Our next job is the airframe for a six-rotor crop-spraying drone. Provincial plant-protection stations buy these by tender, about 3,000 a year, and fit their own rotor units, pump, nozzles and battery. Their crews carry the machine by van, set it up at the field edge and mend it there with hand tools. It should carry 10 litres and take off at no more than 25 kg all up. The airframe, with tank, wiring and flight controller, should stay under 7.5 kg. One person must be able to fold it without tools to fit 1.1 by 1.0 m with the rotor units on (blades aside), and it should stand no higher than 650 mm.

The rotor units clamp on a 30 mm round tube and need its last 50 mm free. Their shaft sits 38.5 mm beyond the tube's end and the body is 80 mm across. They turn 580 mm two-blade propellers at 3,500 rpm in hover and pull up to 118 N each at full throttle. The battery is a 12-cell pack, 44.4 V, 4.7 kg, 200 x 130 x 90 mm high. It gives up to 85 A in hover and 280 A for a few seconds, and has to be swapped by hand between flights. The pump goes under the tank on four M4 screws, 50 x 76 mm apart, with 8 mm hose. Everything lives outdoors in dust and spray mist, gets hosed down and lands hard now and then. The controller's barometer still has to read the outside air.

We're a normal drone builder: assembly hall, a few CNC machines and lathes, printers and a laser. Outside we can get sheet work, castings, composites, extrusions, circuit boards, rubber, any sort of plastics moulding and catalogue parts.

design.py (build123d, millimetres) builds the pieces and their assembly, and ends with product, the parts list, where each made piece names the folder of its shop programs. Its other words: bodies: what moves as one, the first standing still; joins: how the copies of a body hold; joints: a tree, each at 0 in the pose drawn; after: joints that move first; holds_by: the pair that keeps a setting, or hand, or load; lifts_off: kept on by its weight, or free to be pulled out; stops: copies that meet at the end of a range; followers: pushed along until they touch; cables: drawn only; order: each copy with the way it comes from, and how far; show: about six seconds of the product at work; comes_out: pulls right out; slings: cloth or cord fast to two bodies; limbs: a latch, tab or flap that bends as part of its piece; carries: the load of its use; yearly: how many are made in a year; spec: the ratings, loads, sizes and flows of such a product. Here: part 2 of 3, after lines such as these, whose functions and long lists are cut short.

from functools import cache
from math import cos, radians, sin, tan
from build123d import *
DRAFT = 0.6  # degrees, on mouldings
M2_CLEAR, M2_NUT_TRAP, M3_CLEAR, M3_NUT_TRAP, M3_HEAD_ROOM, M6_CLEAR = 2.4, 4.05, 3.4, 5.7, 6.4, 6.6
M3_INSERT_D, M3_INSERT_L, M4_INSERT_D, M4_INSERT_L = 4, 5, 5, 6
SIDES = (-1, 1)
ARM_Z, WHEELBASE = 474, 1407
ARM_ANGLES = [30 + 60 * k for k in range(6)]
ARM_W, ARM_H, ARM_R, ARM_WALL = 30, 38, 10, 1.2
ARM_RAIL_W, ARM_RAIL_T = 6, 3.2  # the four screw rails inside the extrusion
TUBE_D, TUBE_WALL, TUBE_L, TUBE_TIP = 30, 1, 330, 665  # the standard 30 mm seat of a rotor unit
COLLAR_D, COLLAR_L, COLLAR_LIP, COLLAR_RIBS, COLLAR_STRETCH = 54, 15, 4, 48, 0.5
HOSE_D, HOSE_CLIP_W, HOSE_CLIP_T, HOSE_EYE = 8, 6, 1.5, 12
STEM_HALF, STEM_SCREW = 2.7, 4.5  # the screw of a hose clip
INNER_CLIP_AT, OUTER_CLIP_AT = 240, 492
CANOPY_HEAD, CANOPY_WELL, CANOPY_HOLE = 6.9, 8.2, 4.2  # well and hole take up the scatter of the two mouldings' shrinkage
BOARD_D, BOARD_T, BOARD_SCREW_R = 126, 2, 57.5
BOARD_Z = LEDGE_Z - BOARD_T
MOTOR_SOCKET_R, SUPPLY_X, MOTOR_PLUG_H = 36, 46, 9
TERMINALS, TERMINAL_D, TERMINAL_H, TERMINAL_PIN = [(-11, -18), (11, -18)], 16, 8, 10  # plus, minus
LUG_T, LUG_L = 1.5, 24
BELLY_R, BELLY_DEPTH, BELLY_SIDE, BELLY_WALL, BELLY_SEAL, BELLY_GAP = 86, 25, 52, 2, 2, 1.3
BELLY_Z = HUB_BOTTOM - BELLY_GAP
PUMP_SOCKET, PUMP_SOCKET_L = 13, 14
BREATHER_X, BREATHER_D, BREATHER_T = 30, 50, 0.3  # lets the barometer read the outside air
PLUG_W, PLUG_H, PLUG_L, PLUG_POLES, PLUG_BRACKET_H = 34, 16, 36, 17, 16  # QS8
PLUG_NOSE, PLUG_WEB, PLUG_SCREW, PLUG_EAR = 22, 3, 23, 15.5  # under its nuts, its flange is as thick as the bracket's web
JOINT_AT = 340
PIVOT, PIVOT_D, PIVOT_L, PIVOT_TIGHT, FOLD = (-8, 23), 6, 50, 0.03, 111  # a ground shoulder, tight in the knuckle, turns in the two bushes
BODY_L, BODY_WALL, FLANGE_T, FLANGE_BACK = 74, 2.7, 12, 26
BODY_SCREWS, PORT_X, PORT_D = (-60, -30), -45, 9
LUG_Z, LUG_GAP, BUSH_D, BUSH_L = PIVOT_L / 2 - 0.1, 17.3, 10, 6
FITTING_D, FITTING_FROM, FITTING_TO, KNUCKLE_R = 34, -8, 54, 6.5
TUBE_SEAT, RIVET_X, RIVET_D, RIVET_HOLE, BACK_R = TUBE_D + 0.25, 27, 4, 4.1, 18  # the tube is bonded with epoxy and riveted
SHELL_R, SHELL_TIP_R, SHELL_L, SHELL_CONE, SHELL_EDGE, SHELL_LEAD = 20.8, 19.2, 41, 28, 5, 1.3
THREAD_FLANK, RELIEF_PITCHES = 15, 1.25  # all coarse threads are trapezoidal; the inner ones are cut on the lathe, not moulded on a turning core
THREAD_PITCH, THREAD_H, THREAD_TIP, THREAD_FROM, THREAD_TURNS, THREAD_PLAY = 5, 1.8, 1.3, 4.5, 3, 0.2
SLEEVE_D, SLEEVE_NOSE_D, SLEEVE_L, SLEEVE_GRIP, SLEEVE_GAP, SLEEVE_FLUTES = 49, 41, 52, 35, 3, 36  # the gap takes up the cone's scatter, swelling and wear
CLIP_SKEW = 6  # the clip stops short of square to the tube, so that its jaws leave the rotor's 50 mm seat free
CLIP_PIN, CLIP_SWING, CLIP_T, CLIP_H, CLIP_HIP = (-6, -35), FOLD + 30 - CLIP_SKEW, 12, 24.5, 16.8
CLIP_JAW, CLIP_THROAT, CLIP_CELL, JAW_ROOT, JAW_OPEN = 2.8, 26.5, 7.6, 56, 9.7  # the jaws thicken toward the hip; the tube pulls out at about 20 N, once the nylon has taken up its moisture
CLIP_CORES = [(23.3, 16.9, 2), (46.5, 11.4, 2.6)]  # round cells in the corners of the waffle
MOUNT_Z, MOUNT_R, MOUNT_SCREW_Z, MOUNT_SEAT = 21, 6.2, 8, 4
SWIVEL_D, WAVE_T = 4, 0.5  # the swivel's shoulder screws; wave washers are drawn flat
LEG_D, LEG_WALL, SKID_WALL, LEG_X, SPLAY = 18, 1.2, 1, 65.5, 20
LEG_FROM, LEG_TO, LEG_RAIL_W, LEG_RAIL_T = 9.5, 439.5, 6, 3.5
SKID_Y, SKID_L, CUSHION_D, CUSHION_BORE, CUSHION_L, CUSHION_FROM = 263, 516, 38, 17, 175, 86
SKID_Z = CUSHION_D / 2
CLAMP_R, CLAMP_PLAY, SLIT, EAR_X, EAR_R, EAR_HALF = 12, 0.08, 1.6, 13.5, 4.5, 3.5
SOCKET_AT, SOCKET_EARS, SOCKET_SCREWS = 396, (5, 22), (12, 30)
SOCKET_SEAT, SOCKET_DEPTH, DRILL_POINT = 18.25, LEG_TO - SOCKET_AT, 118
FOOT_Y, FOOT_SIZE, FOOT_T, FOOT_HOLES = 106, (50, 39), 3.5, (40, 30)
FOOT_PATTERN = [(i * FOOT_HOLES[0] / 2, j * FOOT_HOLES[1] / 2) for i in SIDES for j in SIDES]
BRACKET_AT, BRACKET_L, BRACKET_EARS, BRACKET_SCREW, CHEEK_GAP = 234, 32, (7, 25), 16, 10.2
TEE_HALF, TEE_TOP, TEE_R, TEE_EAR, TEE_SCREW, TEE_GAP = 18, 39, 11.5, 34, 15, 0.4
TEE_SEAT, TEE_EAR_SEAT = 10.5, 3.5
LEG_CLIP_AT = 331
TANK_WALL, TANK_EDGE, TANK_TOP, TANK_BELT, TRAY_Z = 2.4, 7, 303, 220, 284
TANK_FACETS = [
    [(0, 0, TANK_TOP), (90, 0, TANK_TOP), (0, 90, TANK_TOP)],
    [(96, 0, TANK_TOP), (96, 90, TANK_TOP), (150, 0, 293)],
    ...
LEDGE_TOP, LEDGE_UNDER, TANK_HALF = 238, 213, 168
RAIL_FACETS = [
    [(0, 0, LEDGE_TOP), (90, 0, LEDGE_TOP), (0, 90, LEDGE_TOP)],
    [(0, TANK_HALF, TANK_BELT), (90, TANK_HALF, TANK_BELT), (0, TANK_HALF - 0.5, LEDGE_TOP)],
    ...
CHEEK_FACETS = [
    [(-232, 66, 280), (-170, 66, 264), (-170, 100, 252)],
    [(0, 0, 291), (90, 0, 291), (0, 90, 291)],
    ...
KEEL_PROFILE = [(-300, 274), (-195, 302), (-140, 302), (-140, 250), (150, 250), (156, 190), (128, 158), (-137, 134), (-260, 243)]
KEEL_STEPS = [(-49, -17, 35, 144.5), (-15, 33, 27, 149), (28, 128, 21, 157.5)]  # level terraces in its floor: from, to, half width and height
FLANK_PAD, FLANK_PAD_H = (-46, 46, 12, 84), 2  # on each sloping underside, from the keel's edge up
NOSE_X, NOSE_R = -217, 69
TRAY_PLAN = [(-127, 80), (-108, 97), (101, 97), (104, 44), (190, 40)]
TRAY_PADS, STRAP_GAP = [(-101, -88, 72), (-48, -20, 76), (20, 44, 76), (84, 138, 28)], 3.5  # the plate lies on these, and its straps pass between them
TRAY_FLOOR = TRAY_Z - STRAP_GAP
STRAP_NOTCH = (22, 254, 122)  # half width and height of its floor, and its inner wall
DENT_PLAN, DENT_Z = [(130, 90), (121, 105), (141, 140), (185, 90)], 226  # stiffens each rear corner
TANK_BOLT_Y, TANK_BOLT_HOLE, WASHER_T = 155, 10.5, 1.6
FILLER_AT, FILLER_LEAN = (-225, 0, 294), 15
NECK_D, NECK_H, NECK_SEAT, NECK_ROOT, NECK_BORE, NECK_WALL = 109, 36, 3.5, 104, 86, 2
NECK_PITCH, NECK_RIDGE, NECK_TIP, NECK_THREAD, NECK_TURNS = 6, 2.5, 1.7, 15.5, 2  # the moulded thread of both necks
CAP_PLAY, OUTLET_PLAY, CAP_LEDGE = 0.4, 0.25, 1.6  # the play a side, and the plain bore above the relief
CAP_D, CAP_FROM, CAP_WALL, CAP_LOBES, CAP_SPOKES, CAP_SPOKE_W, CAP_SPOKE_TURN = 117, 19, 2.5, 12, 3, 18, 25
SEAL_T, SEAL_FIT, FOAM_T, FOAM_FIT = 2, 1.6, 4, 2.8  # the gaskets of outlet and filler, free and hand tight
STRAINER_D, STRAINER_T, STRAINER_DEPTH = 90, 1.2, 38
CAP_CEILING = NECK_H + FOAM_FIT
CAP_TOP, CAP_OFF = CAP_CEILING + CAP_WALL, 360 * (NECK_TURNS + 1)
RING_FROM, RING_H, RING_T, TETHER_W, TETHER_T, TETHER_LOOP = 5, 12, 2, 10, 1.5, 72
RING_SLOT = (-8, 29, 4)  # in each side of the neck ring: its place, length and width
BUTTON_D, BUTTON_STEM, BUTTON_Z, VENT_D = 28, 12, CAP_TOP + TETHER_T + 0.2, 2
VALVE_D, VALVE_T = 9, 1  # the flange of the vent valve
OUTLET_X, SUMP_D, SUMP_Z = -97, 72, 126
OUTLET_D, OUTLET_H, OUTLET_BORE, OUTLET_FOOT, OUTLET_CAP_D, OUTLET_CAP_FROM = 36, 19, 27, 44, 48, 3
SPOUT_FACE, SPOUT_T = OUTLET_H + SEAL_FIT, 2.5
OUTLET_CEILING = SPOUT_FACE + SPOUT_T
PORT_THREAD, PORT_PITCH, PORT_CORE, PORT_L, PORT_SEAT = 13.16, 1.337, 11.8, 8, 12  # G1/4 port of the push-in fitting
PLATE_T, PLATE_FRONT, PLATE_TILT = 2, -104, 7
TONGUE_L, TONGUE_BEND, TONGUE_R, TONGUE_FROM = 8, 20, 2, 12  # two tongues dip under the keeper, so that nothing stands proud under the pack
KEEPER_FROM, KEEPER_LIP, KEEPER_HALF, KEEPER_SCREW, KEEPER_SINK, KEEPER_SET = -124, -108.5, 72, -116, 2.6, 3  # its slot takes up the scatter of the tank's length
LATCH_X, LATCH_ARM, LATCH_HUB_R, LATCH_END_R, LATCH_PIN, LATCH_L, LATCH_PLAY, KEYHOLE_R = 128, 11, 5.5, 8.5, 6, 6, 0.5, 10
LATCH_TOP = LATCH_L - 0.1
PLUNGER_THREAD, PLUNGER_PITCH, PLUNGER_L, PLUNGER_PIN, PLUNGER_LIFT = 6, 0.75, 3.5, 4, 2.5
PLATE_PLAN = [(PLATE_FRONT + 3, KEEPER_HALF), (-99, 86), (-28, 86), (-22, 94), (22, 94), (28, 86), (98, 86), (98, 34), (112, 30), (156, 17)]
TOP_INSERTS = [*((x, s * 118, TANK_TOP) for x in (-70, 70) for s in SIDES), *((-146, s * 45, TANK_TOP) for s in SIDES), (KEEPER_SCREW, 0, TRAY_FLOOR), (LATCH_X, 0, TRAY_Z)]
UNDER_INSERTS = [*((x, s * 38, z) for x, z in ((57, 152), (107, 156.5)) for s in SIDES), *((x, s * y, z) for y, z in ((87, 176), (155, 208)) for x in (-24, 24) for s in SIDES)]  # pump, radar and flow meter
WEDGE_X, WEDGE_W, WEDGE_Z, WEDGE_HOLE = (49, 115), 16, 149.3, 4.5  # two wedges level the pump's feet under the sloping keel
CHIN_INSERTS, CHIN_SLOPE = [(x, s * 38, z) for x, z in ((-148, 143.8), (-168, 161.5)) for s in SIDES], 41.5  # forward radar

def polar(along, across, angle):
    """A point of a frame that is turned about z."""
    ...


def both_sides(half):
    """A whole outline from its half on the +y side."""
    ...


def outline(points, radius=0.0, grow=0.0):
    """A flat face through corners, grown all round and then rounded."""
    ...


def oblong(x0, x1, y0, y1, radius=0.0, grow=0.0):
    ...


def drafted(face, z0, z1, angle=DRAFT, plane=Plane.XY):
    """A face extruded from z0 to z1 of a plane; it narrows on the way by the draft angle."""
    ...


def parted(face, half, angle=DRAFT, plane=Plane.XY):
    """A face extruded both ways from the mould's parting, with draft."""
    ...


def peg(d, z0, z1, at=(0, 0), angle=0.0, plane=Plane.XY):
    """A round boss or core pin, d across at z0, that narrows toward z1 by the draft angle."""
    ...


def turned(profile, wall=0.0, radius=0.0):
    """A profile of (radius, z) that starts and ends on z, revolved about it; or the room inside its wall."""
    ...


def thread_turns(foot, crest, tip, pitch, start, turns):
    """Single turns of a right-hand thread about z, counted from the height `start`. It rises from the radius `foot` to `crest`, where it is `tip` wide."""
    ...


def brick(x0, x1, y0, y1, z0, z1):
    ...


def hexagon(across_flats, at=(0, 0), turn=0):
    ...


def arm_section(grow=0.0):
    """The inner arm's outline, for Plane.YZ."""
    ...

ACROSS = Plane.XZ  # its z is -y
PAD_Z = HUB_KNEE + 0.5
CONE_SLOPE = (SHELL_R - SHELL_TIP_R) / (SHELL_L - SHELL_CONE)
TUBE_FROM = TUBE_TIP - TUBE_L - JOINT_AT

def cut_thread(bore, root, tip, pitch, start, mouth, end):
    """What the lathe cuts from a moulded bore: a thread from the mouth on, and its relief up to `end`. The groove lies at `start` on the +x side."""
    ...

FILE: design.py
def mating_thread(root, ridge, tip, pitch, start, play, mouth, end):
    """The inner thread for an outer one, lying on its loaded flank: the radii of bore and root, the root's width, the pitch, and the heights of its start, its mouth and the end of its relief."""
    backlash = 0.3
    return root + play, root + ridge + play, tip + backlash, pitch, start + 0.4 * backlash + play * tan(radians(THREAD_FLANK)), mouth, end


SLEEVE_THREAD = mating_thread(SHELL_R, THREAD_H, THREAD_TIP, THREAD_PITCH, THREAD_FROM, THREAD_PLAY, SLEEVE_GAP, SHELL_CONE + 0.5)


def sleeve_moulding():
    """Its z is the joint's x."""
    mouth, end, r, bore, neck, nose = SLEEVE_GAP, SLEEVE_GAP + SLEEVE_L, SLEEVE_D / 2, SLEEVE_THREAD[0], FITTING_D / 2 + 0.15, SLEEVE_NOSE_D / 2
    with BuildPart() as sleeve:
        with BuildSketch(Plane.XZ):
            add(outline([(bore + 0.2, mouth + SHELL_LEAD), (bore + 0.2 + SHELL_LEAD, mouth), (r + 0.3, mouth), (r - 0.1, SLEEVE_GRIP), (nose + 0.5, end - 7), (nose + 0.4, end - 1.2), (nose - 0.8, end),
                         (neck, end), (neck + 0.15, SHELL_L + 6), (SHELL_TIP_R - SLEEVE_GAP * CONE_SLOPE, SHELL_L + SLEEVE_GAP), (bore, SHELL_CONE - THREAD_PLAY / CONE_SLOPE)]))
        revolve(axis=Axis.Z)
        flute = drafted(outline([(r - 0.4, -0.5), (r + 0.6, -1.1), (r + 0.6, 1.1), (r - 0.4, 0.5)]), mouth + 3, end - 7, -DRAFT)
        with PolarLocations(0, SLEEVE_FLUTES):
            add(flute, mode=Mode.SUBTRACT)
    return sleeve.part


def threaded(moulding, inner_thread):
    with BuildPart() as part:
        add(moulding)
        for cut in cut_thread(*inner_thread):
            add(cut, mode=Mode.SUBTRACT)
    return part.part


def make_lock_sleeve():
    return threaded(sleeve_moulding(), SLEEVE_THREAD)


MOUNT_BACK = -FLANGE_BACK - CLIP_PIN[1]
# From the swivel to the axis of the neighbour's folded tube
CLIP_REACH = (PIVOT[1] - polar(JOINT_AT + PIVOT[0], PIVOT[1], -FOLD)[1] + polar(JOINT_AT + CLIP_PIN[0], CLIP_PIN[1], 60 - FOLD)[1]) / cos(radians(CLIP_SKEW))


def mount_cores():
    pockets = [(-3.8, -3.4, 3.4, 3), *((x, s * 12.6, s * 18.7, floor) for s in SIDES for x, floor in ((-3.8, -3.8), (3.4, 1)))]
    return [drafted(oblong(x, 5, z0, z1), -MOUNT_BACK, floor, DRAFT, ACROSS) for x, z0, z1, floor in pockets]


def make_clip_mount():
    """About the clip's swivel. Its two flanks stop the clip, stowed and swung out."""
    out = 180 + CLIP_SWING
    with BuildPart() as mount:
        with BuildSketch(mode=Mode.PRIVATE) as plan:
            with BuildLine():
                Polyline(polar(MOUNT_R, 0, out), polar(MOUNT_R, 4, out), (MOUNT_R, MOUNT_BACK + 1), (-MOUNT_R, MOUNT_BACK + 1), (-MOUNT_R, 0))
                CenterArc((0, 0), MOUNT_R, 180, CLIP_SWING)
            make_face()
        add(parted(plan.face(), MOUNT_Z, 0.5))
        split(bisect_by=ACROSS.offset(-MOUNT_BACK))
        cores = mount_cores()
        for s in SIDES:
            at = (0, s * MOUNT_SCREW_Z)
            cores += [peg(M3_CLEAR, -MOUNT_BACK, 0, at, plane=ACROSS), peg(6, MOUNT_SEAT - MOUNT_BACK, 8, at, -DRAFT, ACROSS), peg(M3_INSERT_D, s * MOUNT_Z, s * (MOUNT_Z - 7.2))]
        add(cores, mode=Mode.SUBTRACT)
    return mount.part


def jaw_root_y(radius):
    return (radius ** 2 - (CLIP_REACH - JAW_ROOT) ** 2) ** 0.5


def make_c_clip():
    """Flat in XY: x runs from the swivel to the jaws, and y along the swivel."""
    r, web, ear, throat = TUBE_D / 2, MOUNT_R + 0.05, MOUNT_Z, CLIP_THROAT / 2
    grip = CLIP_REACH + (r * r - throat * throat) ** 0.5
    tip = CLIP_REACH + 16
    with BuildPart() as clip:
        with BuildSketch(mode=Mode.PRIVATE) as side:
            with BuildLine():
                Polyline((web, 0), (web, ear), (-CLIP_T / 2 - 1, ear), (-CLIP_T / 2 - 1, CLIP_H), (9, CLIP_H))
                waist = TangentArc((9, CLIP_H), (22, 20.5), tangent=(1, 0))
                hip = ThreePointArc(waist @ 1, (36, 14.2), (CLIP_REACH - 10, CLIP_HIP))
                taper = Line(hip @ 1, (JAW_ROOT, jaw_root_y(r + CLIP_JAW)))
                back = ThreePointArc(taper @ 1, (CLIP_REACH, r + CLIP_JAW), (grip + 0.5, throat + CLIP_JAW))
                Polyline(back @ 1, (tip - 0.5, throat + CLIP_JAW + 2.2), (tip, throat + 2.8), (grip, throat))
                RadiusArc((grip, throat), (CLIP_REACH - r, 0), -r)
                mirror(about=Plane.XZ)
            make_face()
        add(parted(side.face(), CLIP_T / 2))
        add(drafted(oblong(-20, 0, -10, 10), -30, 30, 0, ACROSS).cut(peg(CLIP_T + 0.02, -30, 30, plane=ACROSS)), mode=Mode.SUBTRACT)  # round ears
        with BuildSketch(mode=Mode.PRIVATE) as waffle:
            add(side.face() & oblong(web, CLIP_REACH - r + 3, -CLIP_H - 1, CLIP_H + 1))
            offset(amount=-1.8)
            with Locations((web + 22.5, 0)), GridLocations(CLIP_CELL, CLIP_CELL, 6, 6):
                Rectangle(CLIP_CELL - 1.5, CLIP_CELL - 1.5, mode=Mode.INTERSECT)
        add([drafted(cell, s * CLIP_T / 2, s, 1) for cell in waffle.faces() if cell.area > 6 for s in SIDES], mode=Mode.SUBTRACT)
        add([peg(d, s * CLIP_T / 2, s, (x, side * y), 1) for x, y, d in CLIP_CORES for s in SIDES for side in SIDES], mode=Mode.SUBTRACT)
        add(peg(SWIVEL_D + 0.2, -CLIP_H, CLIP_H, plane=ACROSS), mode=Mode.SUBTRACT)
        add(peg(TUBE_D - 0.04, -CLIP_T, CLIP_T, plane=Plane(Pos(CLIP_REACH, 0, 0) * Rot(0, CLIP_SKEW, 0))), mode=Mode.SUBTRACT)  # the tube's seat
    return clip.part


def make_root_collar():
    """Its z runs out along the arm from the hub's face."""
    r = COLLAR_D / 2
    with BuildPart() as collar:
        add(peg(COLLAR_D, 0, COLLAR_L, angle=1))
        chamfer(collar.edges().sort_by(Axis.Z)[-1], 1.5)
        with PolarLocations(0, COLLAR_RIBS):
            add(drafted(outline([(r - 1, -0.4), (r + 1, -1.2), (r + 1, 1.2), (r - 1, 0.4)]), 2, COLLAR_L, -0.6), mode=Mode.SUBTRACT)
        add(peg(COLLAR_D - 5, 0, COLLAR_L - COLLAR_LIP, angle=1).cut(drafted(arm_section(1.5), 0, COLLAR_L, -1)), mode=Mode.SUBTRACT)
        add(drafted(arm_section(-COLLAR_STRETCH), 0, COLLAR_L), mode=Mode.SUBTRACT)
    return collar.part


def make_port_plug():
    with BuildPart() as plug:
        with BuildSketch(Plane.XZ):
            r, barb = PORT_D / 2, -BODY_WALL - ARM_RAIL_T
            add(outline([(0, 2.2), (r + 1.4, 2.2), (r + 2.2, 1.2), (r + 2.2, 0), (r + 0.2, 0), (r + 0.2, barb), (r + 0.7, barb - 0.3), (r - 0.5, barb - 2), (r - 1.7, barb - 2), (r - 1.8, 0), (0, 0)]))
        revolve(axis=Axis.Z)
    return plug.part


def hose_clip(bore, reach):
    """A split band that a screw draws shut round a tube whose skin lies `reach` from its axis; its two ends form the hose's eye toward -y."""
    eye, r, nut = -reach - HOSE_EYE, HOSE_D / 2, -reach - STEM_SCREW
    with BuildPart() as clip:
        with BuildSketch(mode=Mode.PRIVATE) as band:
            add(bore)
            offset(amount=HOSE_CLIP_T)
            add(oblong(-STEM_HALF - 1.4, STEM_HALF, eye, 1 - reach))
            add(oblong(-STEM_HALF - 1.4, -STEM_HALF, nut - M2_NUT_TRAP / 2, nut + M2_NUT_TRAP / 2), mode=Mode.SUBTRACT)
            with Locations((0, eye)):
                Circle(r + HOSE_CLIP_T)
                Circle(r, mode=Mode.SUBTRACT)
            add(outline([(-2.6, eye), (2.6, eye), (3.6, eye - 7), (-3.6, eye - 7)]), mode=Mode.SUBTRACT)
            add([bore, oblong(-0.7, 0.7, eye, 0)], mode=Mode.SUBTRACT)
        add(parted(band.face(), HOSE_CLIP_W / 2))
        add(peg(M2_CLEAR, -STEM_HALF, STEM_HALF, (nut, 0), plane=Plane.YZ), mode=Mode.SUBTRACT)
    return clip.part


def make_inner_hose_clip():
    return hose_clip(arm_section(), ARM_H / 2)


def make_outer_hose_clip():
    return hose_clip(Face(Wire.make_circle(TUBE_D / 2)), TUBE_D / 2)


def make_leg_hose_clip():
    return hose_clip(Face(Wire.make_circle(LEG_D / 2)), LEG_D / 2)


# ---- Landing gear

LEG = Location((0, -SKID_Y, SKID_Z), (-SPLAY, 0, 0))  # between the two near legs


def level(y, z, station):
    """A level plane of the product through (y, z), in the frame of a fitting that sits at `station` on a near leg."""
    return Plane((LEG * Pos(0, 0, station)).inverse() * Pos(0, y, z))


SOCKET_FOOT = level(-FOOT_Y, ARM_Z + PAD_Z, SOCKET_AT)
BRACKET_FOOT = level(-TANK_BOLT_Y, LEDGE_TOP, BRACKET_AT)
LEG_TAPPED = [BRACKET_AT + BRACKET_SCREW, *(SOCKET_AT + z for z in SOCKET_SCREWS)]
CLAMP_SEAT = CLAMP_R - 0.4


def make_leg():
    with BuildPart() as leg:
        with BuildSketch(Plane.XY.offset(LEG_FROM)):
            Circle(LEG_D / 2)
            Circle(LEG_D / 2 - LEG_WALL, mode=Mode.SUBTRACT)
            add(oblong(-LEG_RAIL_W / 2, LEG_RAIL_W / 2, LEG_WALL - LEG_D / 2 - 0.2, LEG_RAIL_T - LEG_D / 2))  # the screw rail
        extrude(amount=LEG_TO - LEG_FROM)
        add(peg(M3_CLEAR, -LEG_D, LEG_D, (0, TEE_SCREW), plane=ACROSS), mode=Mode.SUBTRACT)
        add([peg(3, 0, LEG_D, (0, z), plane=ACROSS) for z in LEG_TAPPED], mode=Mode.SUBTRACT)  # M3
    return leg.part


def make_skid():
    with BuildPart() as skid:
        with BuildSketch(Plane.YZ):
            Circle(LEG_D / 2)
            Circle(LEG_D / 2 - SKID_WALL, mode=Mode.SUBTRACT)
        extrude(amount=SKID_L / 2, both=True)
        add([peg(M3_CLEAR, -LEG_D, LEG_D, (s * LEG_X, 0), plane=ACROSS) for s in SIDES], mode=Mode.SUBTRACT)
    return skid.part


def make_skid_cushion():
    with BuildPart() as cushion:
        with BuildSketch(Plane.YZ):
            Circle(CUSHION_D / 2)
            Circle(CUSHION_BORE / 2, mode=Mode.SUBTRACT)
        extrude(amount=CUSHION_L / 2, both=True)
    return cushion.part


def clamp_ears(stations):
    """The lobes of a slit clamp, on its -x side."""
    lobes = []
    for z in stations:
        with BuildSketch() as lobe:
            with BuildLine():
                ThreePointArc((-EAR_X, z + EAR_R), (-EAR_X - EAR_R, z), (-EAR_X, z - EAR_R))
                Polyline((-EAR_X, z - EAR_R), (-5, z - EAR_R - 0.3), (-5, z + EAR_R + 0.3), (-EAR_X, z + EAR_R))
            make_face()
        lobes.append(drafted(lobe.face(), -EAR_HALF - 2, EAR_HALF + 2, 0, ACROSS))
    return lobes


def clamp_pins(ears, screws):
    """The rooms of a clamp's screws and of the locating screws, on its outer side; and the nut traps, on its inner side."""
    end = CLAMP_R + 1
    outer = [room for z in ears for room in (peg(M3_CLEAR, -EAR_HALF, EAR_HALF, (-EAR_X, z), plane=ACROSS), peg(5.9, EAR_HALF, end, (-EAR_X, z), plane=ACROSS))]
    outer += [room for z in screws for room in (peg(M3_CLEAR, 5, CLAMP_SEAT, (0, z), plane=ACROSS), peg(M3_HEAD_ROOM, CLAMP_SEAT, end, (0, z), plane=ACROSS))]
    return outer, [drafted(hexagon(M3_NUT_TRAP, (-EAR_X, z), 30), -EAR_HALF, -end, 0, ACROSS) for z in ears]


def clamp_holes(ears, screws, slit_to):
    outer, inner = clamp_pins(ears, screws)
    return [drafted(oblong(-SLIT / 2, SLIT / 2, -5, slit_to), -5, -20, -DRAFT, Plane.YZ), *outer, *inner]


def socket_core():
    """Hollows the leg socket between the leg's stop and its foot."""
    return peg(LEG_D - 1.4, SOCKET_DEPTH, 90, angle=-DRAFT)


def socket_bore():
    return [peg(LEG_D - 0.7, SOCKET_DEPTH, 0, angle=-0.5), peg(LEG_D + 2, 0, 1.5, angle=45)]


def socket_moulding():
    w, d = (v / 2 for v in FOOT_SIZE)
    with BuildPart() as socket:
        add(peg(2 * CLAMP_R, 0, 70))
        add(drafted(outline([(-10, 32), (10, 32), (w - 1, 54), (w - 1, 60), (1 - w, 60), (1 - w, 54)]), -2, 2, 0, ACROSS) & parted(oblong(-1.3, 1.3, 0, 70), w, plane=Plane.YZ))  # gussets
        split(bisect_by=SOCKET_FOOT.offset(-1), keep=Keep.BOTTOM)
        foot = parted(oblong(-d, d, -FOOT_T - 0.2, 2), w, plane=Plane.YZ) & drafted(oblong(-w, w, -d - 0.1, d + 0.1, 4), 0, -2 * FOOT_T, 0)
        add(foot.moved(SOCKET_FOOT.location))
        add(clamp_ears(SOCKET_EARS))
        add([*socket_bore(), socket_core()], mode=Mode.SUBTRACT)
        add(clamp_holes(SOCKET_EARS, SOCKET_SCREWS, 31), mode=Mode.SUBTRACT)
    return socket.part


def make_leg_socket():
    with BuildPart() as socket:
        add(socket_moulding())
        add([peg(SOCKET_SEAT, 0, SOCKET_DEPTH), peg(SOCKET_SEAT, SOCKET_DEPTH, SOCKET_DEPTH + 2, angle=DRILL_POINT / 2)], mode=Mode.SUBTRACT)  # the seat is drilled straight
        add([peg(M3_CLEAR, 0, -FOOT_T - 1, at, plane=SOCKET_FOOT) for at in FOOT_PATTERN], mode=Mode.SUBTRACT)
    return socket.part


def bracket_moulding():
    """A slit clamp with a foot that lies on the tank's ledge; two cheeks stiffen the foot and keep the nut from turning."""
    cheek = [(p.Y, p.Z) for p in (BRACKET_FOOT.from_local_coords((0, y, z)) for y, z in ((-20, 0), (6, 0), (6, 8), (-10, 24), (-20, 24)))]
    room = [(p.Y, p.Z) for p in (BRACKET_FOOT.from_local_coords((0, y, z)) for y, z in ((-20, FOOT_T), (10, FOOT_T), (10, 30), (-20, 30)))]
    with BuildPart() as bracket:
        add(parted(outline(cheek), 7.6, plane=Plane.YZ))
        add(drafted(outline(room), -CHEEK_GAP / 2, CHEEK_GAP / 2, 0, Plane.YZ), mode=Mode.SUBTRACT)
        add(peg(2 * CLAMP_R, 0, BRACKET_L))
        add(clamp_ears(BRACKET_EARS))
        add([peg(LEG_D + 2 * CLAMP_PLAY, -10, BRACKET_L), peg(LEG_D + 1.5, BRACKET_L, BRACKET_L - 1, angle=45)], mode=Mode.SUBTRACT)
        add(clamp_holes(BRACKET_EARS, [BRACKET_SCREW], BRACKET_L + 5), mode=Mode.SUBTRACT)
    return bracket.part


def make_tank_bracket():
    with BuildPart() as bracket:
        add(bracket_moulding())
        add(peg(M6_CLEAR, 0, FOOT_T, plane=BRACKET_FOOT), mode=Mode.SUBTRACT)
    return bracket.part


TEE_BOLTS = [(0, 0, TEE_SEAT), (0, TEE_SCREW, TEE_SEAT), *((s * EAR_X, TEE_EAR, TEE_EAR_SEAT) for s in SIDES)]


def make_tee_half():
    """Lies on its split face: x along the skid, y up the leg. A hexagon pocket takes a nut or a screw's head."""
    with BuildPart() as tee:
        add(peg(2 * TEE_R, -TEE_HALF, TEE_HALF, plane=Plane.YZ))
        add(peg(2 * TEE_R - 0.2, 0, -TEE_TOP, plane=ACROSS))
        add(drafted(outline([(-TEE_HALF + 1, 10), (TEE_HALF - 1, 10), (10, 23), (-10, 23)]), 0, 3, 1))  # web
        add(drafted(oblong(-EAR_X - EAR_R, EAR_X + EAR_R, TEE_EAR - EAR_R, TEE_EAR + EAR_R, EAR_R - 0.5), 0, TEE_EAR_SEAT + 2, 1))
        add([peg(9.4, 5, TEE_SEAT + 2, (0, y), 1) for y in (0, TEE_SCREW)])
        split(bisect_by=Plane.XY.offset(TEE_GAP))
        add([peg(LEG_D, -TEE_HALF, TEE_HALF, plane=Plane.YZ), peg(LEG_D, -LEG_FROM, -TEE_TOP, plane=ACROSS), peg(LEG_D - 2, 0, -LEG_FROM, plane=ACROSS)], mode=Mode.SUBTRACT)
        for x, y, seat in TEE_BOLTS:
            add([peg(M3_CLEAR, 0, seat, (x, y)), drafted(hexagon(M3_NUT_TRAP, (x, y), 30), seat, 15, -DRAFT)], mode=Mode.SUBTRACT)
    return tee.part


# ---- Tank

FILLER = Location(FILLER_AT, (0, -FILLER_LEAN, 0))
OUTLET = Location((OUTLET_X, 0, SUMP_Z), (180, 0, 0))


def faceted(facets, wall, hollows=(), middle=0):
    """A body bounded by flat facets and their mirror images, less its hollows, with all outer edges rounded."""
    core = brick(-400, 400, -400, 400, 0, 500)
    for corners in facets:
        for s in SIDES:
            a, b, c = (Vector(x, s * y, z) for x, y, z in corners)
            normal = (b - a).cross(c - a).normalized()
            if s > 0 or abs(normal.Y) > 0.01:
                core = core.split(Plane(a, z_dir=normal if normal.dot(a - Vector(middle, 0, TANK_BELT)) > 0 else -normal).offset(-TANK_EDGE), Keep.BOTTOM)
    for hollow in hollows:
        core = core.cut(hollow)
    return core.solid().offset_3d(None, TANK_EDGE - wall)


def recess(plan, floor, slope):
    """A hollow for a faceted body; its corners come out tighter by the radius of the body's edges."""
    room = drafted(plan, floor - TANK_EDGE, TANK_TOP, -slope)
    return room.fillet(TANK_EDGE + 3, room.edges().group_by(Axis.Z)[0])


def keel(wall):
    """The round nose that carries the filler, and the keel that it runs down into."""
    with BuildPart() as body:
        with BuildSketch():
            SlotCenterPoint((0, 0), (NOSE_X, 0), 2 * (NOSE_R - wall))
        extrude(amount=TANK_TOP)
        add(drafted(outline(KEEL_PROFILE, 12 - wall, -wall), -100, 100, 0, ACROSS), mode=Mode.INTERSECT)
        fillet([e for e in body.edges() if sharp(e, body.part)], TANK_EDGE - wall)
        for x0, x1, half, z in KEEL_STEPS:
            step = drafted(oblong(x0, x1, -half, half, 6 + 0.7 * wall, 0.7 * wall), z + wall, z - 12, -20)
            add(step.fillet(2 + wall, step.edges().group_by(Axis.Z)[-1]), mode=Mode.SUBTRACT)
    return body.part


def sharp(edge, part):
    """True if the two faces at an edge meet at an angle."""
    normals = [f.normal_at(edge @ 0.5) for f in part.faces() if any(edge.is_same(e) for e in f.edges())]
    return len(normals) == 2 and normals[0].get_angle(normals[1]) > 5


def neck_seats(wall):
    """The filler's boss, and the sump."""
    r, sump = NECK_D / 2, SUMP_D / 2
    filler = turned([(0, -16), (r + 8, -16), (r + 8, -2), (r + 1, NECK_SEAT), (0, NECK_SEAT)], wall, 1.5)
    outlet = turned([(0, -26), (sump + 8, -26), (sump, 0), (0, 0)], wall, 1.5)
    return [filler.moved(FILLER), outlet.moved(OUTLET)]


def raised_pad(x0, x1, y0, y1, height, plane, wall):
    """A low pad with sloping sides on a flat of the tank."""
    inset = wall * tan(radians(45 / 2))
    return drafted(oblong(x0, x1, y0, y1, 5 - inset, -inset), height - wall, -0.5 - wall, -45, plane)


FLANK = Plane(TANK_FACETS[8][2], x_dir=(-1, 0, 0), z_dir=(Vector(TANK_FACETS[8][0]) - Vector(TANK_FACETS[8][2])).cross(Vector(1, 0, 0)))
TANK_INSERTS = [Pos(at) * Rot(0, turn, 0) for places, turn in ((TOP_INSERTS, 0), (UNDER_INSERTS, 180), (CHIN_INSERTS, 180 + CHIN_SLOPE)) for at in places]
TANK_BOLTS = [(sx * LEG_X, sy * TANK_BOLT_Y) for sy in SIDES for sx in SIDES]


@cache
def tank_skin(wall=0.0):
    """The tank as it leaves the mould, as one solid, or the room in it."""
    half, floor, inner = STRAP_NOTCH
    tray = recess(outline(both_sides(TRAY_PLAN), 12, TANK_EDGE - 2), TRAY_FLOOR, 20)
    notches = [recess(oblong(-half, half, s * inner, s * 200, 12, TANK_EDGE - 1), floor, 10) for s in SIDES]
    dents = [recess(outline([(x, s * y) for x, y in DENT_PLAN], 12), DENT_Z, 7) for s in SIDES]
    with BuildPart() as body:
        add(faceted(TANK_FACETS, wall, [tray, *notches, *dents]))
        add([faceted(RAIL_FACETS, wall), faceted(CHEEK_FACETS, wall, middle=-170), keel(wall)])
        add(neck_seats(wall))
        add([raised_pad(x0, x1, -y, y, STRAP_GAP, Plane.XY.offset(TRAY_FLOOR), wall) for x0, x1, y in TRAY_PADS])
        flank = raised_pad(*FLANK_PAD, FLANK_PAD_H, FLANK, wall)
        add([flank, flank.mirror(Plane.XZ)])
        # Bolt tunnels through the ledges with a pocket under each, and the wall drawn round each insert
        pockets = [drafted(oblong(x - 13, x + 13, y * 0.915, y * 1.3, 11 + wall, wall), LEDGE_UNDER + wall, 180, -6) for x, y in TANK_BOLTS]
        add([pocket.fillet(2 + wall, pocket.edges().group_by(Axis.Z)[-1]) for pocket in pockets], mode=Mode.SUBTRACT)
        r, tip = M4_INSERT_D / 2 + wall, -M4_INSERT_L - 0.5
        pin = peg(2 * r, tip, 4, angle=-2.2 * wall).fuse(Solid.make_sphere(r, Plane.XY.offset(tip), angle2=0))
        r, top, foot, flare = TANK_BOLT_HOLE / 2 + wall, LEDGE_TOP - wall, LEDGE_UNDER + wall, 0.3 + 0.3 * wall
        tunnel = turned([(0, foot - 0.1), (r + flare, foot - 0.1), (r, foot + flare), (r, top - flare - wall), (r + flare, top + 0.1), (0, top + 0.1)])
        bridges = [brick(x - 3, x + 3, y, 1.1 * y, top - 1.6, LEDGE_TOP) for x, y in TANK_BOLTS if wall]  # the melt fills this narrow corner
        add([*(tunnel.moved(Pos(*at)) for at in TANK_BOLTS), *bridges, *(pin.moved(place) for place in TANK_INSERTS)], mode=Mode.SUBTRACT)
    return body.part


def make_tank():
    with BuildPart() as tank:
        add(tank_skin())
        add(tank_skin(TANK_WALL), mode=Mode.SUBTRACT)
        add([peg(NECK_ROOT, NECK_SEAT - 4, NECK_SEAT + 1, plane=Plane(FILLER)), peg(OUTLET_D, -4, 1, plane=Plane(OUTLET))], mode=Mode.SUBTRACT)
    return tank.part


def threaded_neck(d, bore, seat, height, foot):
    """A neck with a pilot that stands in the tank's opening, a foot that lies on it, and a lip for the gasket."""
    # The necks are moulded apart and spin-welded on, since the tank's two mould halves would not let go of a thread
    r, pilot, lip = d / 2, seat - TANK_WALL, height - TANK_WALL
    with BuildPart() as neck:
        with BuildSketch(Plane.XZ):
            add(outline([(r - 0.5, pilot), (r, pilot + 0.8), (r, seat), *foot, (r, height - 0.6), (r - 0.6, height),
                         (bore / 2, height), (bore / 2, lip), (r - NECK_WALL, lip), (r - NECK_WALL + (lip - pilot) * tan(radians(DRAFT)), pilot)]))
        revolve(axis=Axis.Z)
        flats = brick(-d, d, -r - 0.3, r + 0.3, seat, height)  # the thread is flattened where the mould's slides meet
        add([turn & flats for turn in thread_turns(r - 0.4, r + NECK_RIDGE, NECK_TIP, NECK_PITCH, height - NECK_THREAD, range(NECK_TURNS))])
    return neck.part


def make_filler_neck():
    r = NECK_D / 2
    return threaded_neck(NECK_ROOT, NECK_BORE, NECK_SEAT, NECK_H, [(r, NECK_SEAT), (r, CAP_FROM - 3), (NECK_ROOT / 2, CAP_FROM - 1)])


def make_outlet_neck():
    r = OUTLET_FOOT / 2
    return threaded_neck(OUTLET_D, OUTLET_BORE, 0, OUTLET_H, [(r, 0), (r, 1.5), (OUTLET_D / 2, 1.7)])


def lobed(d, lobes, depth):
    """A round grip with shallow scallops."""
    with BuildSketch() as grip:
        Circle(d / 2)
        with PolarLocations(0.7 * d - depth, lobes, 180 / lobes):
            Circle(0.2 * d, mode=Mode.SUBTRACT)
    return grip.face()


CAP_THREAD = mating_thread(NECK_ROOT / 2, NECK_RIDGE, NECK_TIP, NECK_PITCH, NECK_H - NECK_THREAD, CAP_PLAY, CAP_FROM, CAP_CEILING - CAP_LEDGE)
OUTLET_THREAD = mating_thread(OUTLET_D / 2, NECK_RIDGE, NECK_TIP, NECK_PITCH, OUTLET_H - NECK_THREAD, OUTLET_PLAY, OUTLET_CAP_FROM, OUTLET_CEILING - CAP_LEDGE)


def cap_bore(inner_thread):
    """The room of a cap's core, with a lead-in."""
    bore, root, *_, mouth, end = inner_thread
    ceiling = end + CAP_LEDGE
    wide = bore + (ceiling - mouth) * tan(radians(DRAFT))
    return turned([(0, mouth), (root + 0.2, mouth), (wide, mouth + 1.8), (bore, ceiling), (0, ceiling)])


def cap_moulding():
    """In the filler's frame, like the pieces that follow."""
    with BuildPart() as cap:
        add(drafted(lobed(CAP_D, CAP_LOBES, 1.3), CAP_FROM, CAP_TOP, 1))
        add(turned([(0, CAP_FROM), (CAP_D, CAP_FROM), (CAP_D / 2 + 1, CAP_TOP - 5), (CAP_D / 2 - 4, CAP_TOP), (0, CAP_TOP)]), mode=Mode.INTERSECT)
        add(cap_bore(CAP_THREAD), mode=Mode.SUBTRACT)
        with BuildSketch(Plane.XY.offset(CAP_TOP)) as panels:
            Circle(CAP_D / 2 - 11)
            Circle(BUTTON_D / 2 + 5, mode=Mode.SUBTRACT)
            with PolarLocations(CAP_D / 4, CAP_SPOKES, CAP_SPOKE_TURN):
                Rectangle(CAP_D / 2, CAP_SPOKE_W, mode=Mode.SUBTRACT)
            fillet(panels.vertices(), 3)
        extrude(amount=-0.7, mode=Mode.SUBTRACT)
        add(peg(BUTTON_STEM - 0.06, CAP_CEILING, CAP_TOP), mode=Mode.SUBTRACT)
    return cap.part


def make_filler_cap():
    return threaded(cap_moulding(), CAP_THREAD)


def make_vent_button():
    """Snaps tight into the cap and holds the tether's eye. A bead keeps the valve in its stem, which lets air in and no liquid out."""
    r, head, eye, bore = BUTTON_STEM / 2, BUTTON_D / 2, BUTTON_Z, VALVE_D / 2 - 0.2
    with BuildPart() as button:
        with BuildSketch(Plane.XZ):
            add(outline([(VENT_D / 2, eye + 2), (head - 1, eye + 2), (head, eye + 1), (head, eye), (r, eye), (r, CAP_CEILING), (r + 0.3, CAP_CEILING - 0.05), (r - 0.4, CAP_CEILING - 3),
                         (bore + 0.2, CAP_CEILING - 3), (bore, eye - VALVE_T - 1.2), (bore - 0.2, eye - VALVE_T - 0.4), (bore, eye - VALVE_T), (bore, eye), (VENT_D / 2, eye)]))
        revolve(axis=Axis.Z)
    return button.part


RING_LUG = (-NECK_D / 2 - 8.5, RING_FROM + RING_H / 2)


def ring_window(s):
    x, length, width = RING_SLOT
    with BuildSketch() as slot, Locations((x, 0)):
        SlotOverall(length, width)
    return drafted(slot.face(), s * NECK_D / 4, s * NECK_D, -1, ACROSS)


def make_neck_ring():
    """A band under the cap; the screw through its two lugs draws it shut and holds the tether's tail between them."""
    r, x = NECK_D / 2, RING_LUG[0]
    with BuildPart() as ring:
        with BuildSketch(mode=Mode.PRIVATE) as band:
            Circle(r + RING_T)
            add(oblong(x - 4.5, 0, -3.5, 3.5))
            Circle(r + CLAMP_PLAY, mode=Mode.SUBTRACT)
            add(oblong(x - 6, 0, -1, 1), mode=Mode.SUBTRACT)
        add(parted(band.face(), RING_H / 2, 1))
        add([peg(M3_CLEAR, -5, 5, (x, 0), plane=ACROSS), *(ring_window(s) for s in SIDES)], mode=Mode.SUBTRACT)
    return ring.part

def make_tether():
    x, z = RING_LUG
    top = CAP_TOP + TETHER_T
    r = (top - z + TETHER_T / 2) / 2
    with BuildPart() as tether:
        with BuildSketch(Plane.XZ):
            with Locations((-TETHER_LOOP, top - r)):
                Circle(r)
                Circle(r - TETHER_T, mode=Mode.SUBTRACT)
            add(oblong(-TETHER_LOOP, 0, 0, 2 * top), mode=Mode.SUBTRACT)
            add([oblong(-TETHER_LOOP, -BUTTON_STEM, CAP_TOP, top), oblong(-TETHER_LOOP, x - 5, top - 2 * r, top - 2 * r + TETHER_T)])
        extrude(amount=TETHER_W / 2, both=True)
        add(peg(BUTTON_D + 2, CAP_TOP, top))
        add(peg(BUTTON_STEM + 0.6, CAP_TOP, top), mode=Mode.SUBTRACT)
        add(drafted(oblong(x - 7, x + 4, z - 4, z + 4, 3), -1, 1, 0, ACROSS))
        add(peg(M3_CLEAR, -1, 1, RING_LUG, plane=ACROSS), mode=Mode.SUBTRACT)
    return tether.part


def make_strainer():
    """Its rim lies inside the gasket and stops the cap."""
    r, floor = NECK_BORE / 2 - 0.6, NECK_H - STRAINER_DEPTH
    with BuildPart() as strainer:
        with BuildSketch(Plane.XZ):
            add(outline([(0, floor), (r - 8, floor), (r, NECK_H), (STRAINER_D / 2, NECK_H), (STRAINER_D / 2, CAP_CEILING), (STRAINER_D / 2 - STRAINER_T, CAP_CEILING),
                         (r - 1, NECK_H + 0.6), (r - 9, floor + STRAINER_T), (0, floor + STRAINER_T)]))
        revolve(axis=Axis.Z)
        with BuildSketch(Plane.XY.offset(floor)):
            with PolarLocations(26.5, 40):
                Rectangle(11, 1.2)
            with PolarLocations(14, 20):
                Rectangle(10, 1.2)
        extrude(amount=STRAINER_T, mode=Mode.SUBTRACT)
    return strainer.part


def flat_ring(outer, inner, thickness):
    with BuildPart() as ring:
        with BuildSketch():
            Circle(outer / 2)
            Circle(inner / 2, mode=Mode.SUBTRACT)
        extrude(amount=thickness)
    return ring.part


SPIGOT_D = OUTLET_BORE - 0.8
FILLER_SEAL, OUTLET_SEAL = (2 * CAP_THREAD[0] + 0.8, STRAINER_D + 2), (OUTLET_D - 1, SPIGOT_D - 0.4)


def make_filler_gasket():
    return flat_ring(*FILLER_SEAL, FOAM_T)


def make_outlet_gasket():
    return flat_ring(*OUTLET_SEAL, SEAL_T)


def outlet_moulding():
    """A union nut, in the outlet's frame: it presses the spout on its gasket without twisting the hose."""
    crown = OUTLET_CEILING + CAP_WALL
    with BuildPart() as cap:
        add(drafted(lobed(OUTLET_CAP_D, CAP_LOBES, 0.9), OUTLET_CAP_FROM, crown, 1))
        add([cap_bore(OUTLET_THREAD), peg(OUTLET_BORE, OUTLET_CEILING, crown), peg(OUTLET_BORE + 2, crown - 1.2, crown)], mode=Mode.SUBTRACT)
    return cap.part


def make_outlet_cap():
    return threaded(outlet_moulding(), OUTLET_THREAD)


def spout_moulding():
    """The hose fitting sits in its well. A bead keeps it in the eye of the nut."""
    r, boss, flange, eye, crown = SPIGOT_D / 2, PORT_THREAD / 2 + 2.6, OUTLET_SEAL[0] / 2, OUTLET_BORE / 2, OUTLET_CEILING + CAP_WALL
    with BuildPart() as spout:
        add(turned([(0, crown), (eye - 0.4, crown), (eye + 0.35, crown - 0.9), (eye - 0.2, crown - 1.2), (eye - 0.2, OUTLET_CEILING), (flange, OUTLET_CEILING), (flange, SPOUT_FACE),
                    (r, SPOUT_FACE), (r - 0.3, PORT_SEAT - 2), (boss + 0.2, PORT_SEAT - 2), (boss, PORT_SEAT - PORT_L), (0, PORT_SEAT - PORT_L)]))
        add([peg(2 * r - 3.2, crown, PORT_SEAT, angle=1), peg(PORT_CORE - 0.4, PORT_SEAT, PORT_SEAT - PORT_L, angle=1)], mode=Mode.SUBTRACT)
    return spout.part


def make_outlet_spout():
    with BuildPart() as spout:
        add(spout_moulding())
        add(peg(PORT_THREAD, PORT_SEAT, PORT_SEAT - PORT_L), mode=Mode.SUBTRACT)  # G1/4
    return spout.part


def make_pump_wedge():
    """Fills the room between the keel's sloping floor and two of the pump's feet. It is cut from an extrusion."""
    (x0, z0), (x1, z1) = KEEL_PROFILE[6:8]
    floor = [(x, z0 + (x - x0) * (z1 - z0) / (x1 - x0)) for x in WEDGE_X]
    with BuildPart() as wedge:
        add(drafted(outline([*floor, *((x, WEDGE_Z) for x in reversed(WEDGE_X))]), -WEDGE_W / 2, WEDGE_W / 2, 0, ACROSS))
        add([peg(WEDGE_HOLE, WEDGE_Z, z, (x, 0)) for x, _, z in UNDER_INSERTS[:4:2]], mode=Mode.SUBTRACT)
    return wedge.part


def plate_slots():
    """The battery plate's slots: each is two centres and a width."""
    louvres = [((x, s * 17), (x + 22, s * 54), 5) for x in range(-92, 45, 17) for s in SIDES]
    straps = [((x - 13, s * y), (x + 13, s * y), 3) for x, rows in ((-68, (70, 79)), (0, (76, 86)), (64, (70, 79))) for y in rows for s in SIDES]
    return [*louvres, *straps, *(((x - 14, 0), (x + 14, 0), 3) for x in (-64, -4, 56))]


def teardrop(toward, hub, end):
    """The outline of the latch or of its keyhole, about the pivot."""
    x, lean = toward * LATCH_ARM, (end - hub) / LATCH_ARM
    with BuildSketch() as shape:
        Circle(hub)
        with Locations((x, 0)):
            Circle(end)
        add(outline(both_sides([(at - toward * lean * r, r * (1 - lean * lean) ** 0.5) for at, r in ((0, hub), (x, end))])))
    return shape.face()


def plate_blank(tongue):
    """The plate laid flat, with tongues of the given length."""
    plan = outline(both_sides([(PLATE_FRONT - tongue, KEEPER_HALF), *PLATE_PLAN]))
    with BuildSketch() as blank:
        add(plan.fillet_2d(3, [v for v in plan.vertices() if v.X > PLATE_FRONT + 1]))
        add(oblong(KEEPER_FROM, PLATE_FRONT + 2, -TONGUE_FROM, TONGUE_FROM, 1.5), mode=Mode.SUBTRACT)
        for a, b, width in plate_slots():
            SlotCenterPoint((Vector(a) + Vector(b)) / 2, b, width, mode=Mode.SUBTRACT)
        with Locations((LATCH_X, 0)):
            add(teardrop(1, LATCH_HUB_R + LATCH_PLAY, KEYHOLE_R), mode=Mode.SUBTRACT)
        with Locations((LATCH_X - LATCH_ARM, 0)):
            Circle(PLUNGER_PIN / 2 + LATCH_PLAY, mode=Mode.SUBTRACT)
    return blank.face()


def tongue_point(along, above):
    """(x, z) of a point on a tongue: beyond the bend, and above the underside."""
    x, z = polar(-along, TONGUE_R + above, TONGUE_BEND)
    return PLATE_FRONT + x, z - TONGUE_R


def make_battery_plate():
    """It comes off with the pack strapped to it: with the latch turned to the rear, the keyhole lifts over it."""
    with BuildPart() as plate:
        extrude(plate_blank(0), PLATE_T, (0, 0, 1))
        with BuildSketch(mode=Mode.PRIVATE) as tongue:
            with BuildLine():
                Polyline(tongue_point(0, 0), tongue_point(TONGUE_L, 0), tongue_point(TONGUE_L, PLATE_T), tongue_point(0, PLATE_T))
                Line((PLATE_FRONT, 0), (PLATE_FRONT, PLATE_T))
                for z in (0, PLATE_T):
                    TangentArc((PLATE_FRONT, z), tongue_point(0, z), tangent=(-1, 0))
            make_face()
        add([drafted(tongue.face(), s * TONGUE_FROM, s * KEEPER_HALF, 0, ACROSS) for s in SIDES])
    return plate.part


def make_plate_keeper():
    """In the plate's frame. Its top is flush with the plate, and its screw is sunk."""
    (x0, z0), (x1, z1), middle = tongue_point(0, PLATE_T + 0.3), tongue_point(TONGUE_L + 0.5, PLATE_T + 0.3), TONGUE_FROM - 0.3
    with BuildPart() as keeper:
        add(drafted(oblong(KEEPER_FROM, KEEPER_LIP, -KEEPER_HALF, KEEPER_HALF, 3), PLATE_T, -STRAP_GAP, 1))
        rebate = drafted(outline([(x0, z0), (x1, z1), (x1 - 0.1, -STRAP_GAP), (x0, -STRAP_GAP)]), -2 * KEEPER_HALF, 2 * KEEPER_HALF, 0, ACROSS)
        add(rebate.cut(drafted(oblong(KEEPER_FROM, 0, -middle, middle), PLATE_T, -STRAP_GAP, 1)), mode=Mode.SUBTRACT)
        add([drafted(oblong(KEEPER_FROM + 2.2, x1 - 2.2, s * y, s * (y + 13.5), 1), -STRAP_GAP, 0, 1) for y in range(10, 56, 15) for s in SIDES], mode=Mode.SUBTRACT)
        for width, floor in ((8.2, PLATE_T - KEEPER_SINK), (4.5, -STRAP_GAP)):
            with BuildSketch(mode=Mode.PRIVATE) as slot, Locations((KEEPER_SCREW, 0)):
                SlotCenterToCenter(KEEPER_SET, width)
            add(drafted(slot.face(), floor, PLATE_T, -1), mode=Mode.SUBTRACT)
    return keeper.part


def latch_moulding():
    """About its pivot. The hub stands in the keyhole's narrow end, and the arm lies over the plate."""
    with BuildPart() as latch:
        add([drafted(teardrop(-1, LATCH_HUB_R, LATCH_END_R), PLATE_T + 0.1, LATCH_TOP, 1), peg(2 * LATCH_HUB_R, PLATE_T + 0.1, 0, angle=1)])
        chamfer(latch.edges().group_by(Axis.Z)[-1], 0.4)
        add([peg(LATCH_PIN + 0.2, 0, LATCH_TOP), peg(PLUNGER_THREAD - 1.2, 0, LATCH_TOP, (-LATCH_ARM, 0))], mode=Mode.SUBTRACT)
    return latch.part


def make_plate_latch():
    with BuildPart() as latch:
        add(latch_moulding())
        add(peg(PLUNGER_THREAD, 0, LATCH_TOP, (-LATCH_ARM, 0)), mode=Mode.SUBTRACT)  # M6 x 0.75
    return latch.part


# ---- Bought parts


@cache
def screw(d, length, head_d, head_h, key, domed):
    with BuildPart() as part:
        with BuildSketch(Plane.XZ):
            with BuildLine():
                Polyline((0.7 * key, head_h), (0, head_h), (0, -length), (0.38 * d, -length), (d / 2, 0.12 * d - length), (d / 2, 0), (head_d / 2, 0), (head_d / 2, 0.15 * head_h))
                if domed:
                    RadiusArc((head_d / 2, 0.15 * head_h), (0.7 * key, head_h), -0.6 * head_d)
                else:
                    Polyline((head_d / 2, 0.15 * head_h), (head_d / 2, 0.9 * head_h), (0.45 * head_d, head_h), (0.7 * key, head_h))
            make_face()
        revolve(axis=Axis.Z)
        add(drafted(hexagon(key), head_h, 0.4 * head_h, 0), mode=Mode.SUBTRACT)
    return part.part


def make_button_screw(d, length):
    return screw(d, length, 1.9 * d, 0.55 * d, {3: 2, 4: 2.5, 5: 3}[d], True)


def make_flanged_screw():
    with BuildPart() as part:
        add([make_button_screw(3, 8), peg(CANOPY_HEAD, 0, 0.6)])
    return part.part


def make_cap_screw(d, length):
    return screw(d, length, {2: 3.8, 3: 5.5, 6: 10}[d], d, {2: 1.5, 3: 2.5, 6: 5}[d], False)


def make_shoulder_screw(d, shoulder, thread_d, thread_l, head_d, head_h, key):
    """Its shoulder is drawn tight on an insert or a nut, and leaves what turns on it its room."""
    with BuildPart() as part:
        add([screw(thread_d, shoulder + thread_l, head_d, head_h, key, False), peg(d, 0, -shoulder)])
    return part.part


def make_tapping_screw():
    return screw(2.9, 9.5, 5.5, 2.4, 2, True)


def make_nut(d, across_flats, height, collar=0.0):
    with BuildPart() as nut:
        add(drafted(hexagon(across_flats), 0, height, 0))
        if collar:
            add(peg(0.94 * across_flats, height, height + collar, angle=20))
        add(peg(d, 0, height + collar), mode=Mode.SUBTRACT)
    return nut.part


def make_sleeve(outer, inner, length):
    """An insert or a washer, from z = 0 down."""
    with BuildPart() as sleeve:
        add(peg(outer, 0, -length))
        add(peg(inner, 0, -length), mode=Mode.SUBTRACT)
    return sleeve.part


def make_pivot_bush():
    with BuildPart() as bush:
        Cylinder(BUSH_D / 2, BUSH_L, align=(Align.CENTER, Align.CENTER, Align.MIN))
        Cylinder(PIVOT_D / 2 + 0.02, 3 * BUSH_L, mode=Mode.SUBTRACT)
        chamfer(bush.edges().filter_by(GeomType.CIRCLE), 0.3)
    return bush.part


def make_arm_tube():
    with BuildPart() as tube:
        add(flat_ring(TUBE_D, TUBE_D - 2 * TUBE_WALL, TUBE_L))
        add(peg(RIVET_HOLE, 0, TUBE_D, (0, RIVET_X - TUBE_FROM), plane=Plane.YZ), mode=Mode.SUBTRACT)  # on the neutral line of the thrust's bending
    return tube.part


def make_blind_rivet():
    """As set through fitting and tube."""
    grip = BACK_R - TUBE_D / 2 + TUBE_WALL
    with BuildPart() as rivet:
        with BuildSketch(Plane.XZ):
            r = RIVET_D / 2
            add(outline([(1.1, 1.2), (r + 0.5, 1), (2 * r, 0.3), (2 * r, 0), (r, 0), (r, -grip - 0.1), (r + 0.8, -grip - 0.3), (r + 0.8, -grip - 1.5), (r - 0.3, -grip - 3.5), (0, -grip - 3.5), (0, -1), (1.1, -1)]))
        revolve(axis=Axis.Z)
    return rivet.part


def make_plunger_body():
    with BuildPart() as body:
        add([peg(PLUNGER_THREAD, 0, -PLUNGER_L), drafted(hexagon(10), 0, 3, 0), peg(8, 3, 6)])
        add([peg(PLUNGER_PIN + 0.06, -PLUNGER_L, 6), peg(5.1, 1, 2 + PLUNGER_LIFT)], mode=Mode.SUBTRACT)
    return body.part


def make_plunger_pin():
    """The pin with its collar and knob."""
    with BuildPart() as pin:
        add(peg(12, 3.5, 9))
        chamfer(pin.edges().filter_by(GeomType.CIRCLE), 0.7)
        add(peg(8.4, 3.5, 6), mode=Mode.SUBTRACT)
        add([peg(PLUNGER_PIN, 6, 0.3 - PLUNGER_L - PLUNGER_LIFT), peg(5, 1, 2)])
        chamfer(pin.edges().sort_by(Axis.Z)[0], 0.3)
    return pin.part


def make_skid_plug():
    bore = LEG_D - 2 * SKID_WALL + 0.08  # its ribs are drawn as the tube bends them over
    with BuildPart() as plug:
        add(peg(LEG_D, 0, 3))
        fillet(plug.edges().sort_by(Axis.Z)[-1], 1.2)
        add([peg(bore - 2.4, 0, -11), *(peg(bore, -2.4 * k, 0.9 - 2.4 * k) for k in range(1, 5))])
        add(peg(bore - 4.8, 0, -11), mode=Mode.SUBTRACT)
    return plug.part


def make_vent_valve():
    """A duckbill, from its flange at z = 0 down to its lips."""
    with BuildPart() as valve:
        add([peg(VALVE_D, 0, -VALVE_T), peg(6.4, 0, -10) & drafted(outline([(-5, 0), (5, 0), (0.5, -10), (-0.5, -10)]), -4, 4, 0, ACROSS)])
        add(peg(5, 0, -10) & drafted(outline([(-4.3, 0), (4.3, 0), (0.05, -10), (-0.05, -10)]), -4, 4, 0, ACROSS), mode=Mode.SUBTRACT)
    return valve.part


def make_hose_fitting():
    with BuildPart() as fitting:
        add([peg(PORT_THREAD, 0, -7), drafted(hexagon(16), 0, 5.5, 0), peg(13.8, 0, 18.5), peg(10, 18.5, 19.6), peg(12, 19.6, 21)])
        add([peg(6, -7, 21), peg(HOSE_D + 0.2, 2.5, 21)], mode=Mode.SUBTRACT)
    return fitting.part


def make_grommet(hole, opening):
    """On a panel that lies under z = 0. A wire that is pushed through a blind grommet's skin stretches it and is sealed."""
    inside = -BELLY_WALL - 2
    with BuildPart() as grommet:
        add([peg(hole + 4, 0, 2), peg(hole + 4, -BELLY_WALL, inside)])
        fillet(grommet.edges().filter_by(GeomType.CIRCLE), 0.8)
        add(peg(hole, 0, -BELLY_WALL))
        add(peg(hole - 3, 1.2, inside), mode=Mode.SUBTRACT)
        if opening:
            add(peg(opening, 0, 2), mode=Mode.SUBTRACT)
    return grommet.part


def make_pump_socket():
    """On a panel that lies under z = 0, with its sealing cap on."""
    with BuildPart() as socket:
        add([peg(PUMP_SOCKET + 6, 0, 2), peg(PUMP_SOCKET + 3, 2, 12)])
        chamfer(socket.edges().sort_by(Axis.Z)[-1], 1)
        add([peg(PUMP_SOCKET, 0, -8), peg(PUMP_SOCKET - 3, 0, -PUMP_SOCKET_L)])
    return socket.part


def make_breather():
    with BuildPart() as patch:
        add(peg(BREATHER_D, 0, BREATHER_T))
    return patch.part


def housing(length, width, height, radius):
    """The case of a plug, a socket or a module, standing on z = 0."""
    with BuildPart() as case:
        with BuildSketch():
            RectangleRounded(length, width, radius)
        extrude(amount=height)
    return case.part


def keyed_nose(length, width):
    """The outline of a plug's nose; two cut corners let it in one way only."""
    x, y = length / 2 - 1, width / 2 - 1
    return outline([(-x, y), (-x, x / 2 - y), (-x / 2, -y), (x / 2, -y), (x, x / 2 - y), (x, y)])


def make_socket(length, width, height, pitch, pin):
    with BuildPart() as socket:
        add(housing(length, width, height, 1))
        add(drafted(keyed_nose(length, width), height, height / 2, 0), mode=Mode.SUBTRACT)
        add([peg(pin, 0, -BOARD_T - 1, (0, s * pitch / 2)) for s in SIDES])
    return socket.part


def make_plug(length, width, height, *_):
    with BuildPart() as plug:
        add(housing(length, width, MOTOR_PLUG_H, 1))
        add(drafted(keyed_nose(length + 0.04, width + 0.04), 0, 0.5 - height / 2, 0))
    return plug.part


def make_battery_plug():
    with BuildPart() as plug:
        add(housing(PLUG_W, PLUG_H, PLUG_L, 3))
        with BuildSketch(Plane.XY.offset(PLUG_NOSE + PLUG_WEB / 2)):
            RectangleRounded(2 * (PLUG_SCREW + EAR_R), PLUG_H, 3)
            with GridLocations(2 * PLUG_SCREW, 0, 2, 1):
                Circle(M3_CLEAR / 2, mode=Mode.SUBTRACT)
        extrude(amount=PLUG_WEB + 2)
        add([drafted(hexagon(M3_NUT_TRAP, (s * PLUG_SCREW, 0), 30), PLUG_NOSE + 1.5 * PLUG_WEB, PLUG_L, 0) for s in SIDES], mode=Mode.SUBTRACT)
        add([peg(12, 0, 16, (s * PLUG_POLES / 2, 0)) for s in SIDES], mode=Mode.SUBTRACT)
        add([peg(8, 2, 16, (s * PLUG_POLES / 2, 0)) for s in SIDES])
    return plug.part


def make_terminal():
    with BuildPart() as terminal:
        add([peg(TERMINAL_D, 0, -TERMINAL_H), peg(TERMINAL_PIN, 0, BOARD_T)])
        add(peg(6, -TERMINAL_H, 0), mode=Mode.SUBTRACT)
    return terminal.part


def make_lug():
    with BuildPart() as lug:
        add([peg(12, 0, -LUG_T), brick(-3.5, 3.5, 0, 12, 0, -LUG_T), peg(8, -11, -LUG_L, (0, -4), plane=ACROSS)])
        add([peg(6.4, 0, -LUG_T), peg(6, -13, -LUG_L, (0, -4), plane=ACROSS)], mode=Mode.SUBTRACT)
    return lug.part


def make_module(length, width, height):
    """A cased electronics module with a row of sockets at each end."""
    with BuildPart() as module:
        add(housing(length, width, height, 3))
        chamfer(module.edges().group_by(Axis.Z)[-1], 1)
        add([brick(s * length / 2, s * (length / 2 - 1), 4 - width / 2, width / 2 - 4, 3, height - 3) for s in SIDES], mode=Mode.SUBTRACT)
    return module.part


# ---- Where the copies lie

FLIP, TO_X, TO_MINUS_Y, TO_Y = Rot(180, 0, 0), Plane.YZ.location, Rot(90, 0, 0), Rot(-90, 0, 0)
UP_DOWN = (Rot(0, 0, 0), FLIP)
HUB = Pos(0, 0, ARM_Z)
ARMS = [HUB * Rot(0, 0, a) for a in ARM_ANGLES]
JOINTS = [arm * Pos(JOINT_AT, 0, 0) for arm in ARMS]
SWIVELS = [joint * Pos(*CLIP_PIN) for joint in JOINTS]
CLIPS = [swivel * Rot(0, 0, 180) * TO_MINUS_Y for swivel in SWIVELS]
GEARS = [Rot(0, 0, a) * LEG for a in (0, 180)]
LEGS = [gear * Pos(s * LEG_X, 0, 0) for gear in GEARS for s in SIDES]
SKID_ENDS = [gear * Rot(0, 0, a) for gear in GEARS for a in (0, 180)]
CLAMP_EARS = [leg * Pos(-EAR_X, 0, at + z) for leg in LEGS for at, ears in ((SOCKET_AT, SOCKET_EARS), (BRACKET_AT, BRACKET_EARS)) for z in ears]
FOOT_SCREWS = [leg * Pos(0, 0, SOCKET_AT) * SOCKET_FOOT.location * Pos(*at, -FOOT_T) * FLIP for leg in LEGS for at in FOOT_PATTERN]
INNER_CLIPS, OUTER_CLIPS = ([arm * Pos(x, 0, 0) * TO_X for arm in ARMS] for x in (INNER_CLIP_AT, OUTER_CLIP_AT))
LEG_CLIPS = [leg * Pos(0, 0, LEG_CLIP_AT) * Rot(0, 0, a) for leg, a in ((LEGS[0], 90), (LEGS[3], -90))]
STEMS = [clip * Pos(0, -size / 2 - STEM_SCREW, 0) * TO_X for clips, size in ((INNER_CLIPS, ARM_H), (OUTER_CLIPS, TUBE_D), (LEG_CLIPS, LEG_D)) for clip in clips]
PLUG_BRACKET = GEARS[1] * Pos(0, 0, SOCKET_AT - PLUG_BRACKET_H / 2)
BATTERY_PLUG = PLUG_BRACKET * Pos(0, 0, -PLUG_NOSE)
PLUG_BOLTS = [(PLUG_BRACKET * Pos(s * x, 0, 0) * turn, head, nut) for x, turn, head, nut in ((LEG_X + PLUG_EAR, TO_MINUS_Y, EAR_HALF, EAR_HALF), (PLUG_SCREW, FLIP, PLUG_WEB / 2, 1.5 * PLUG_WEB)) for s in SIDES]
BELLY = HUB * Pos(0, 0, BELLY_Z)
LUG_AT = BOARD_Z - TERMINAL_H
RING_SCREW = FILLER * Pos(RING_LUG[0], 0, RING_LUG[1])
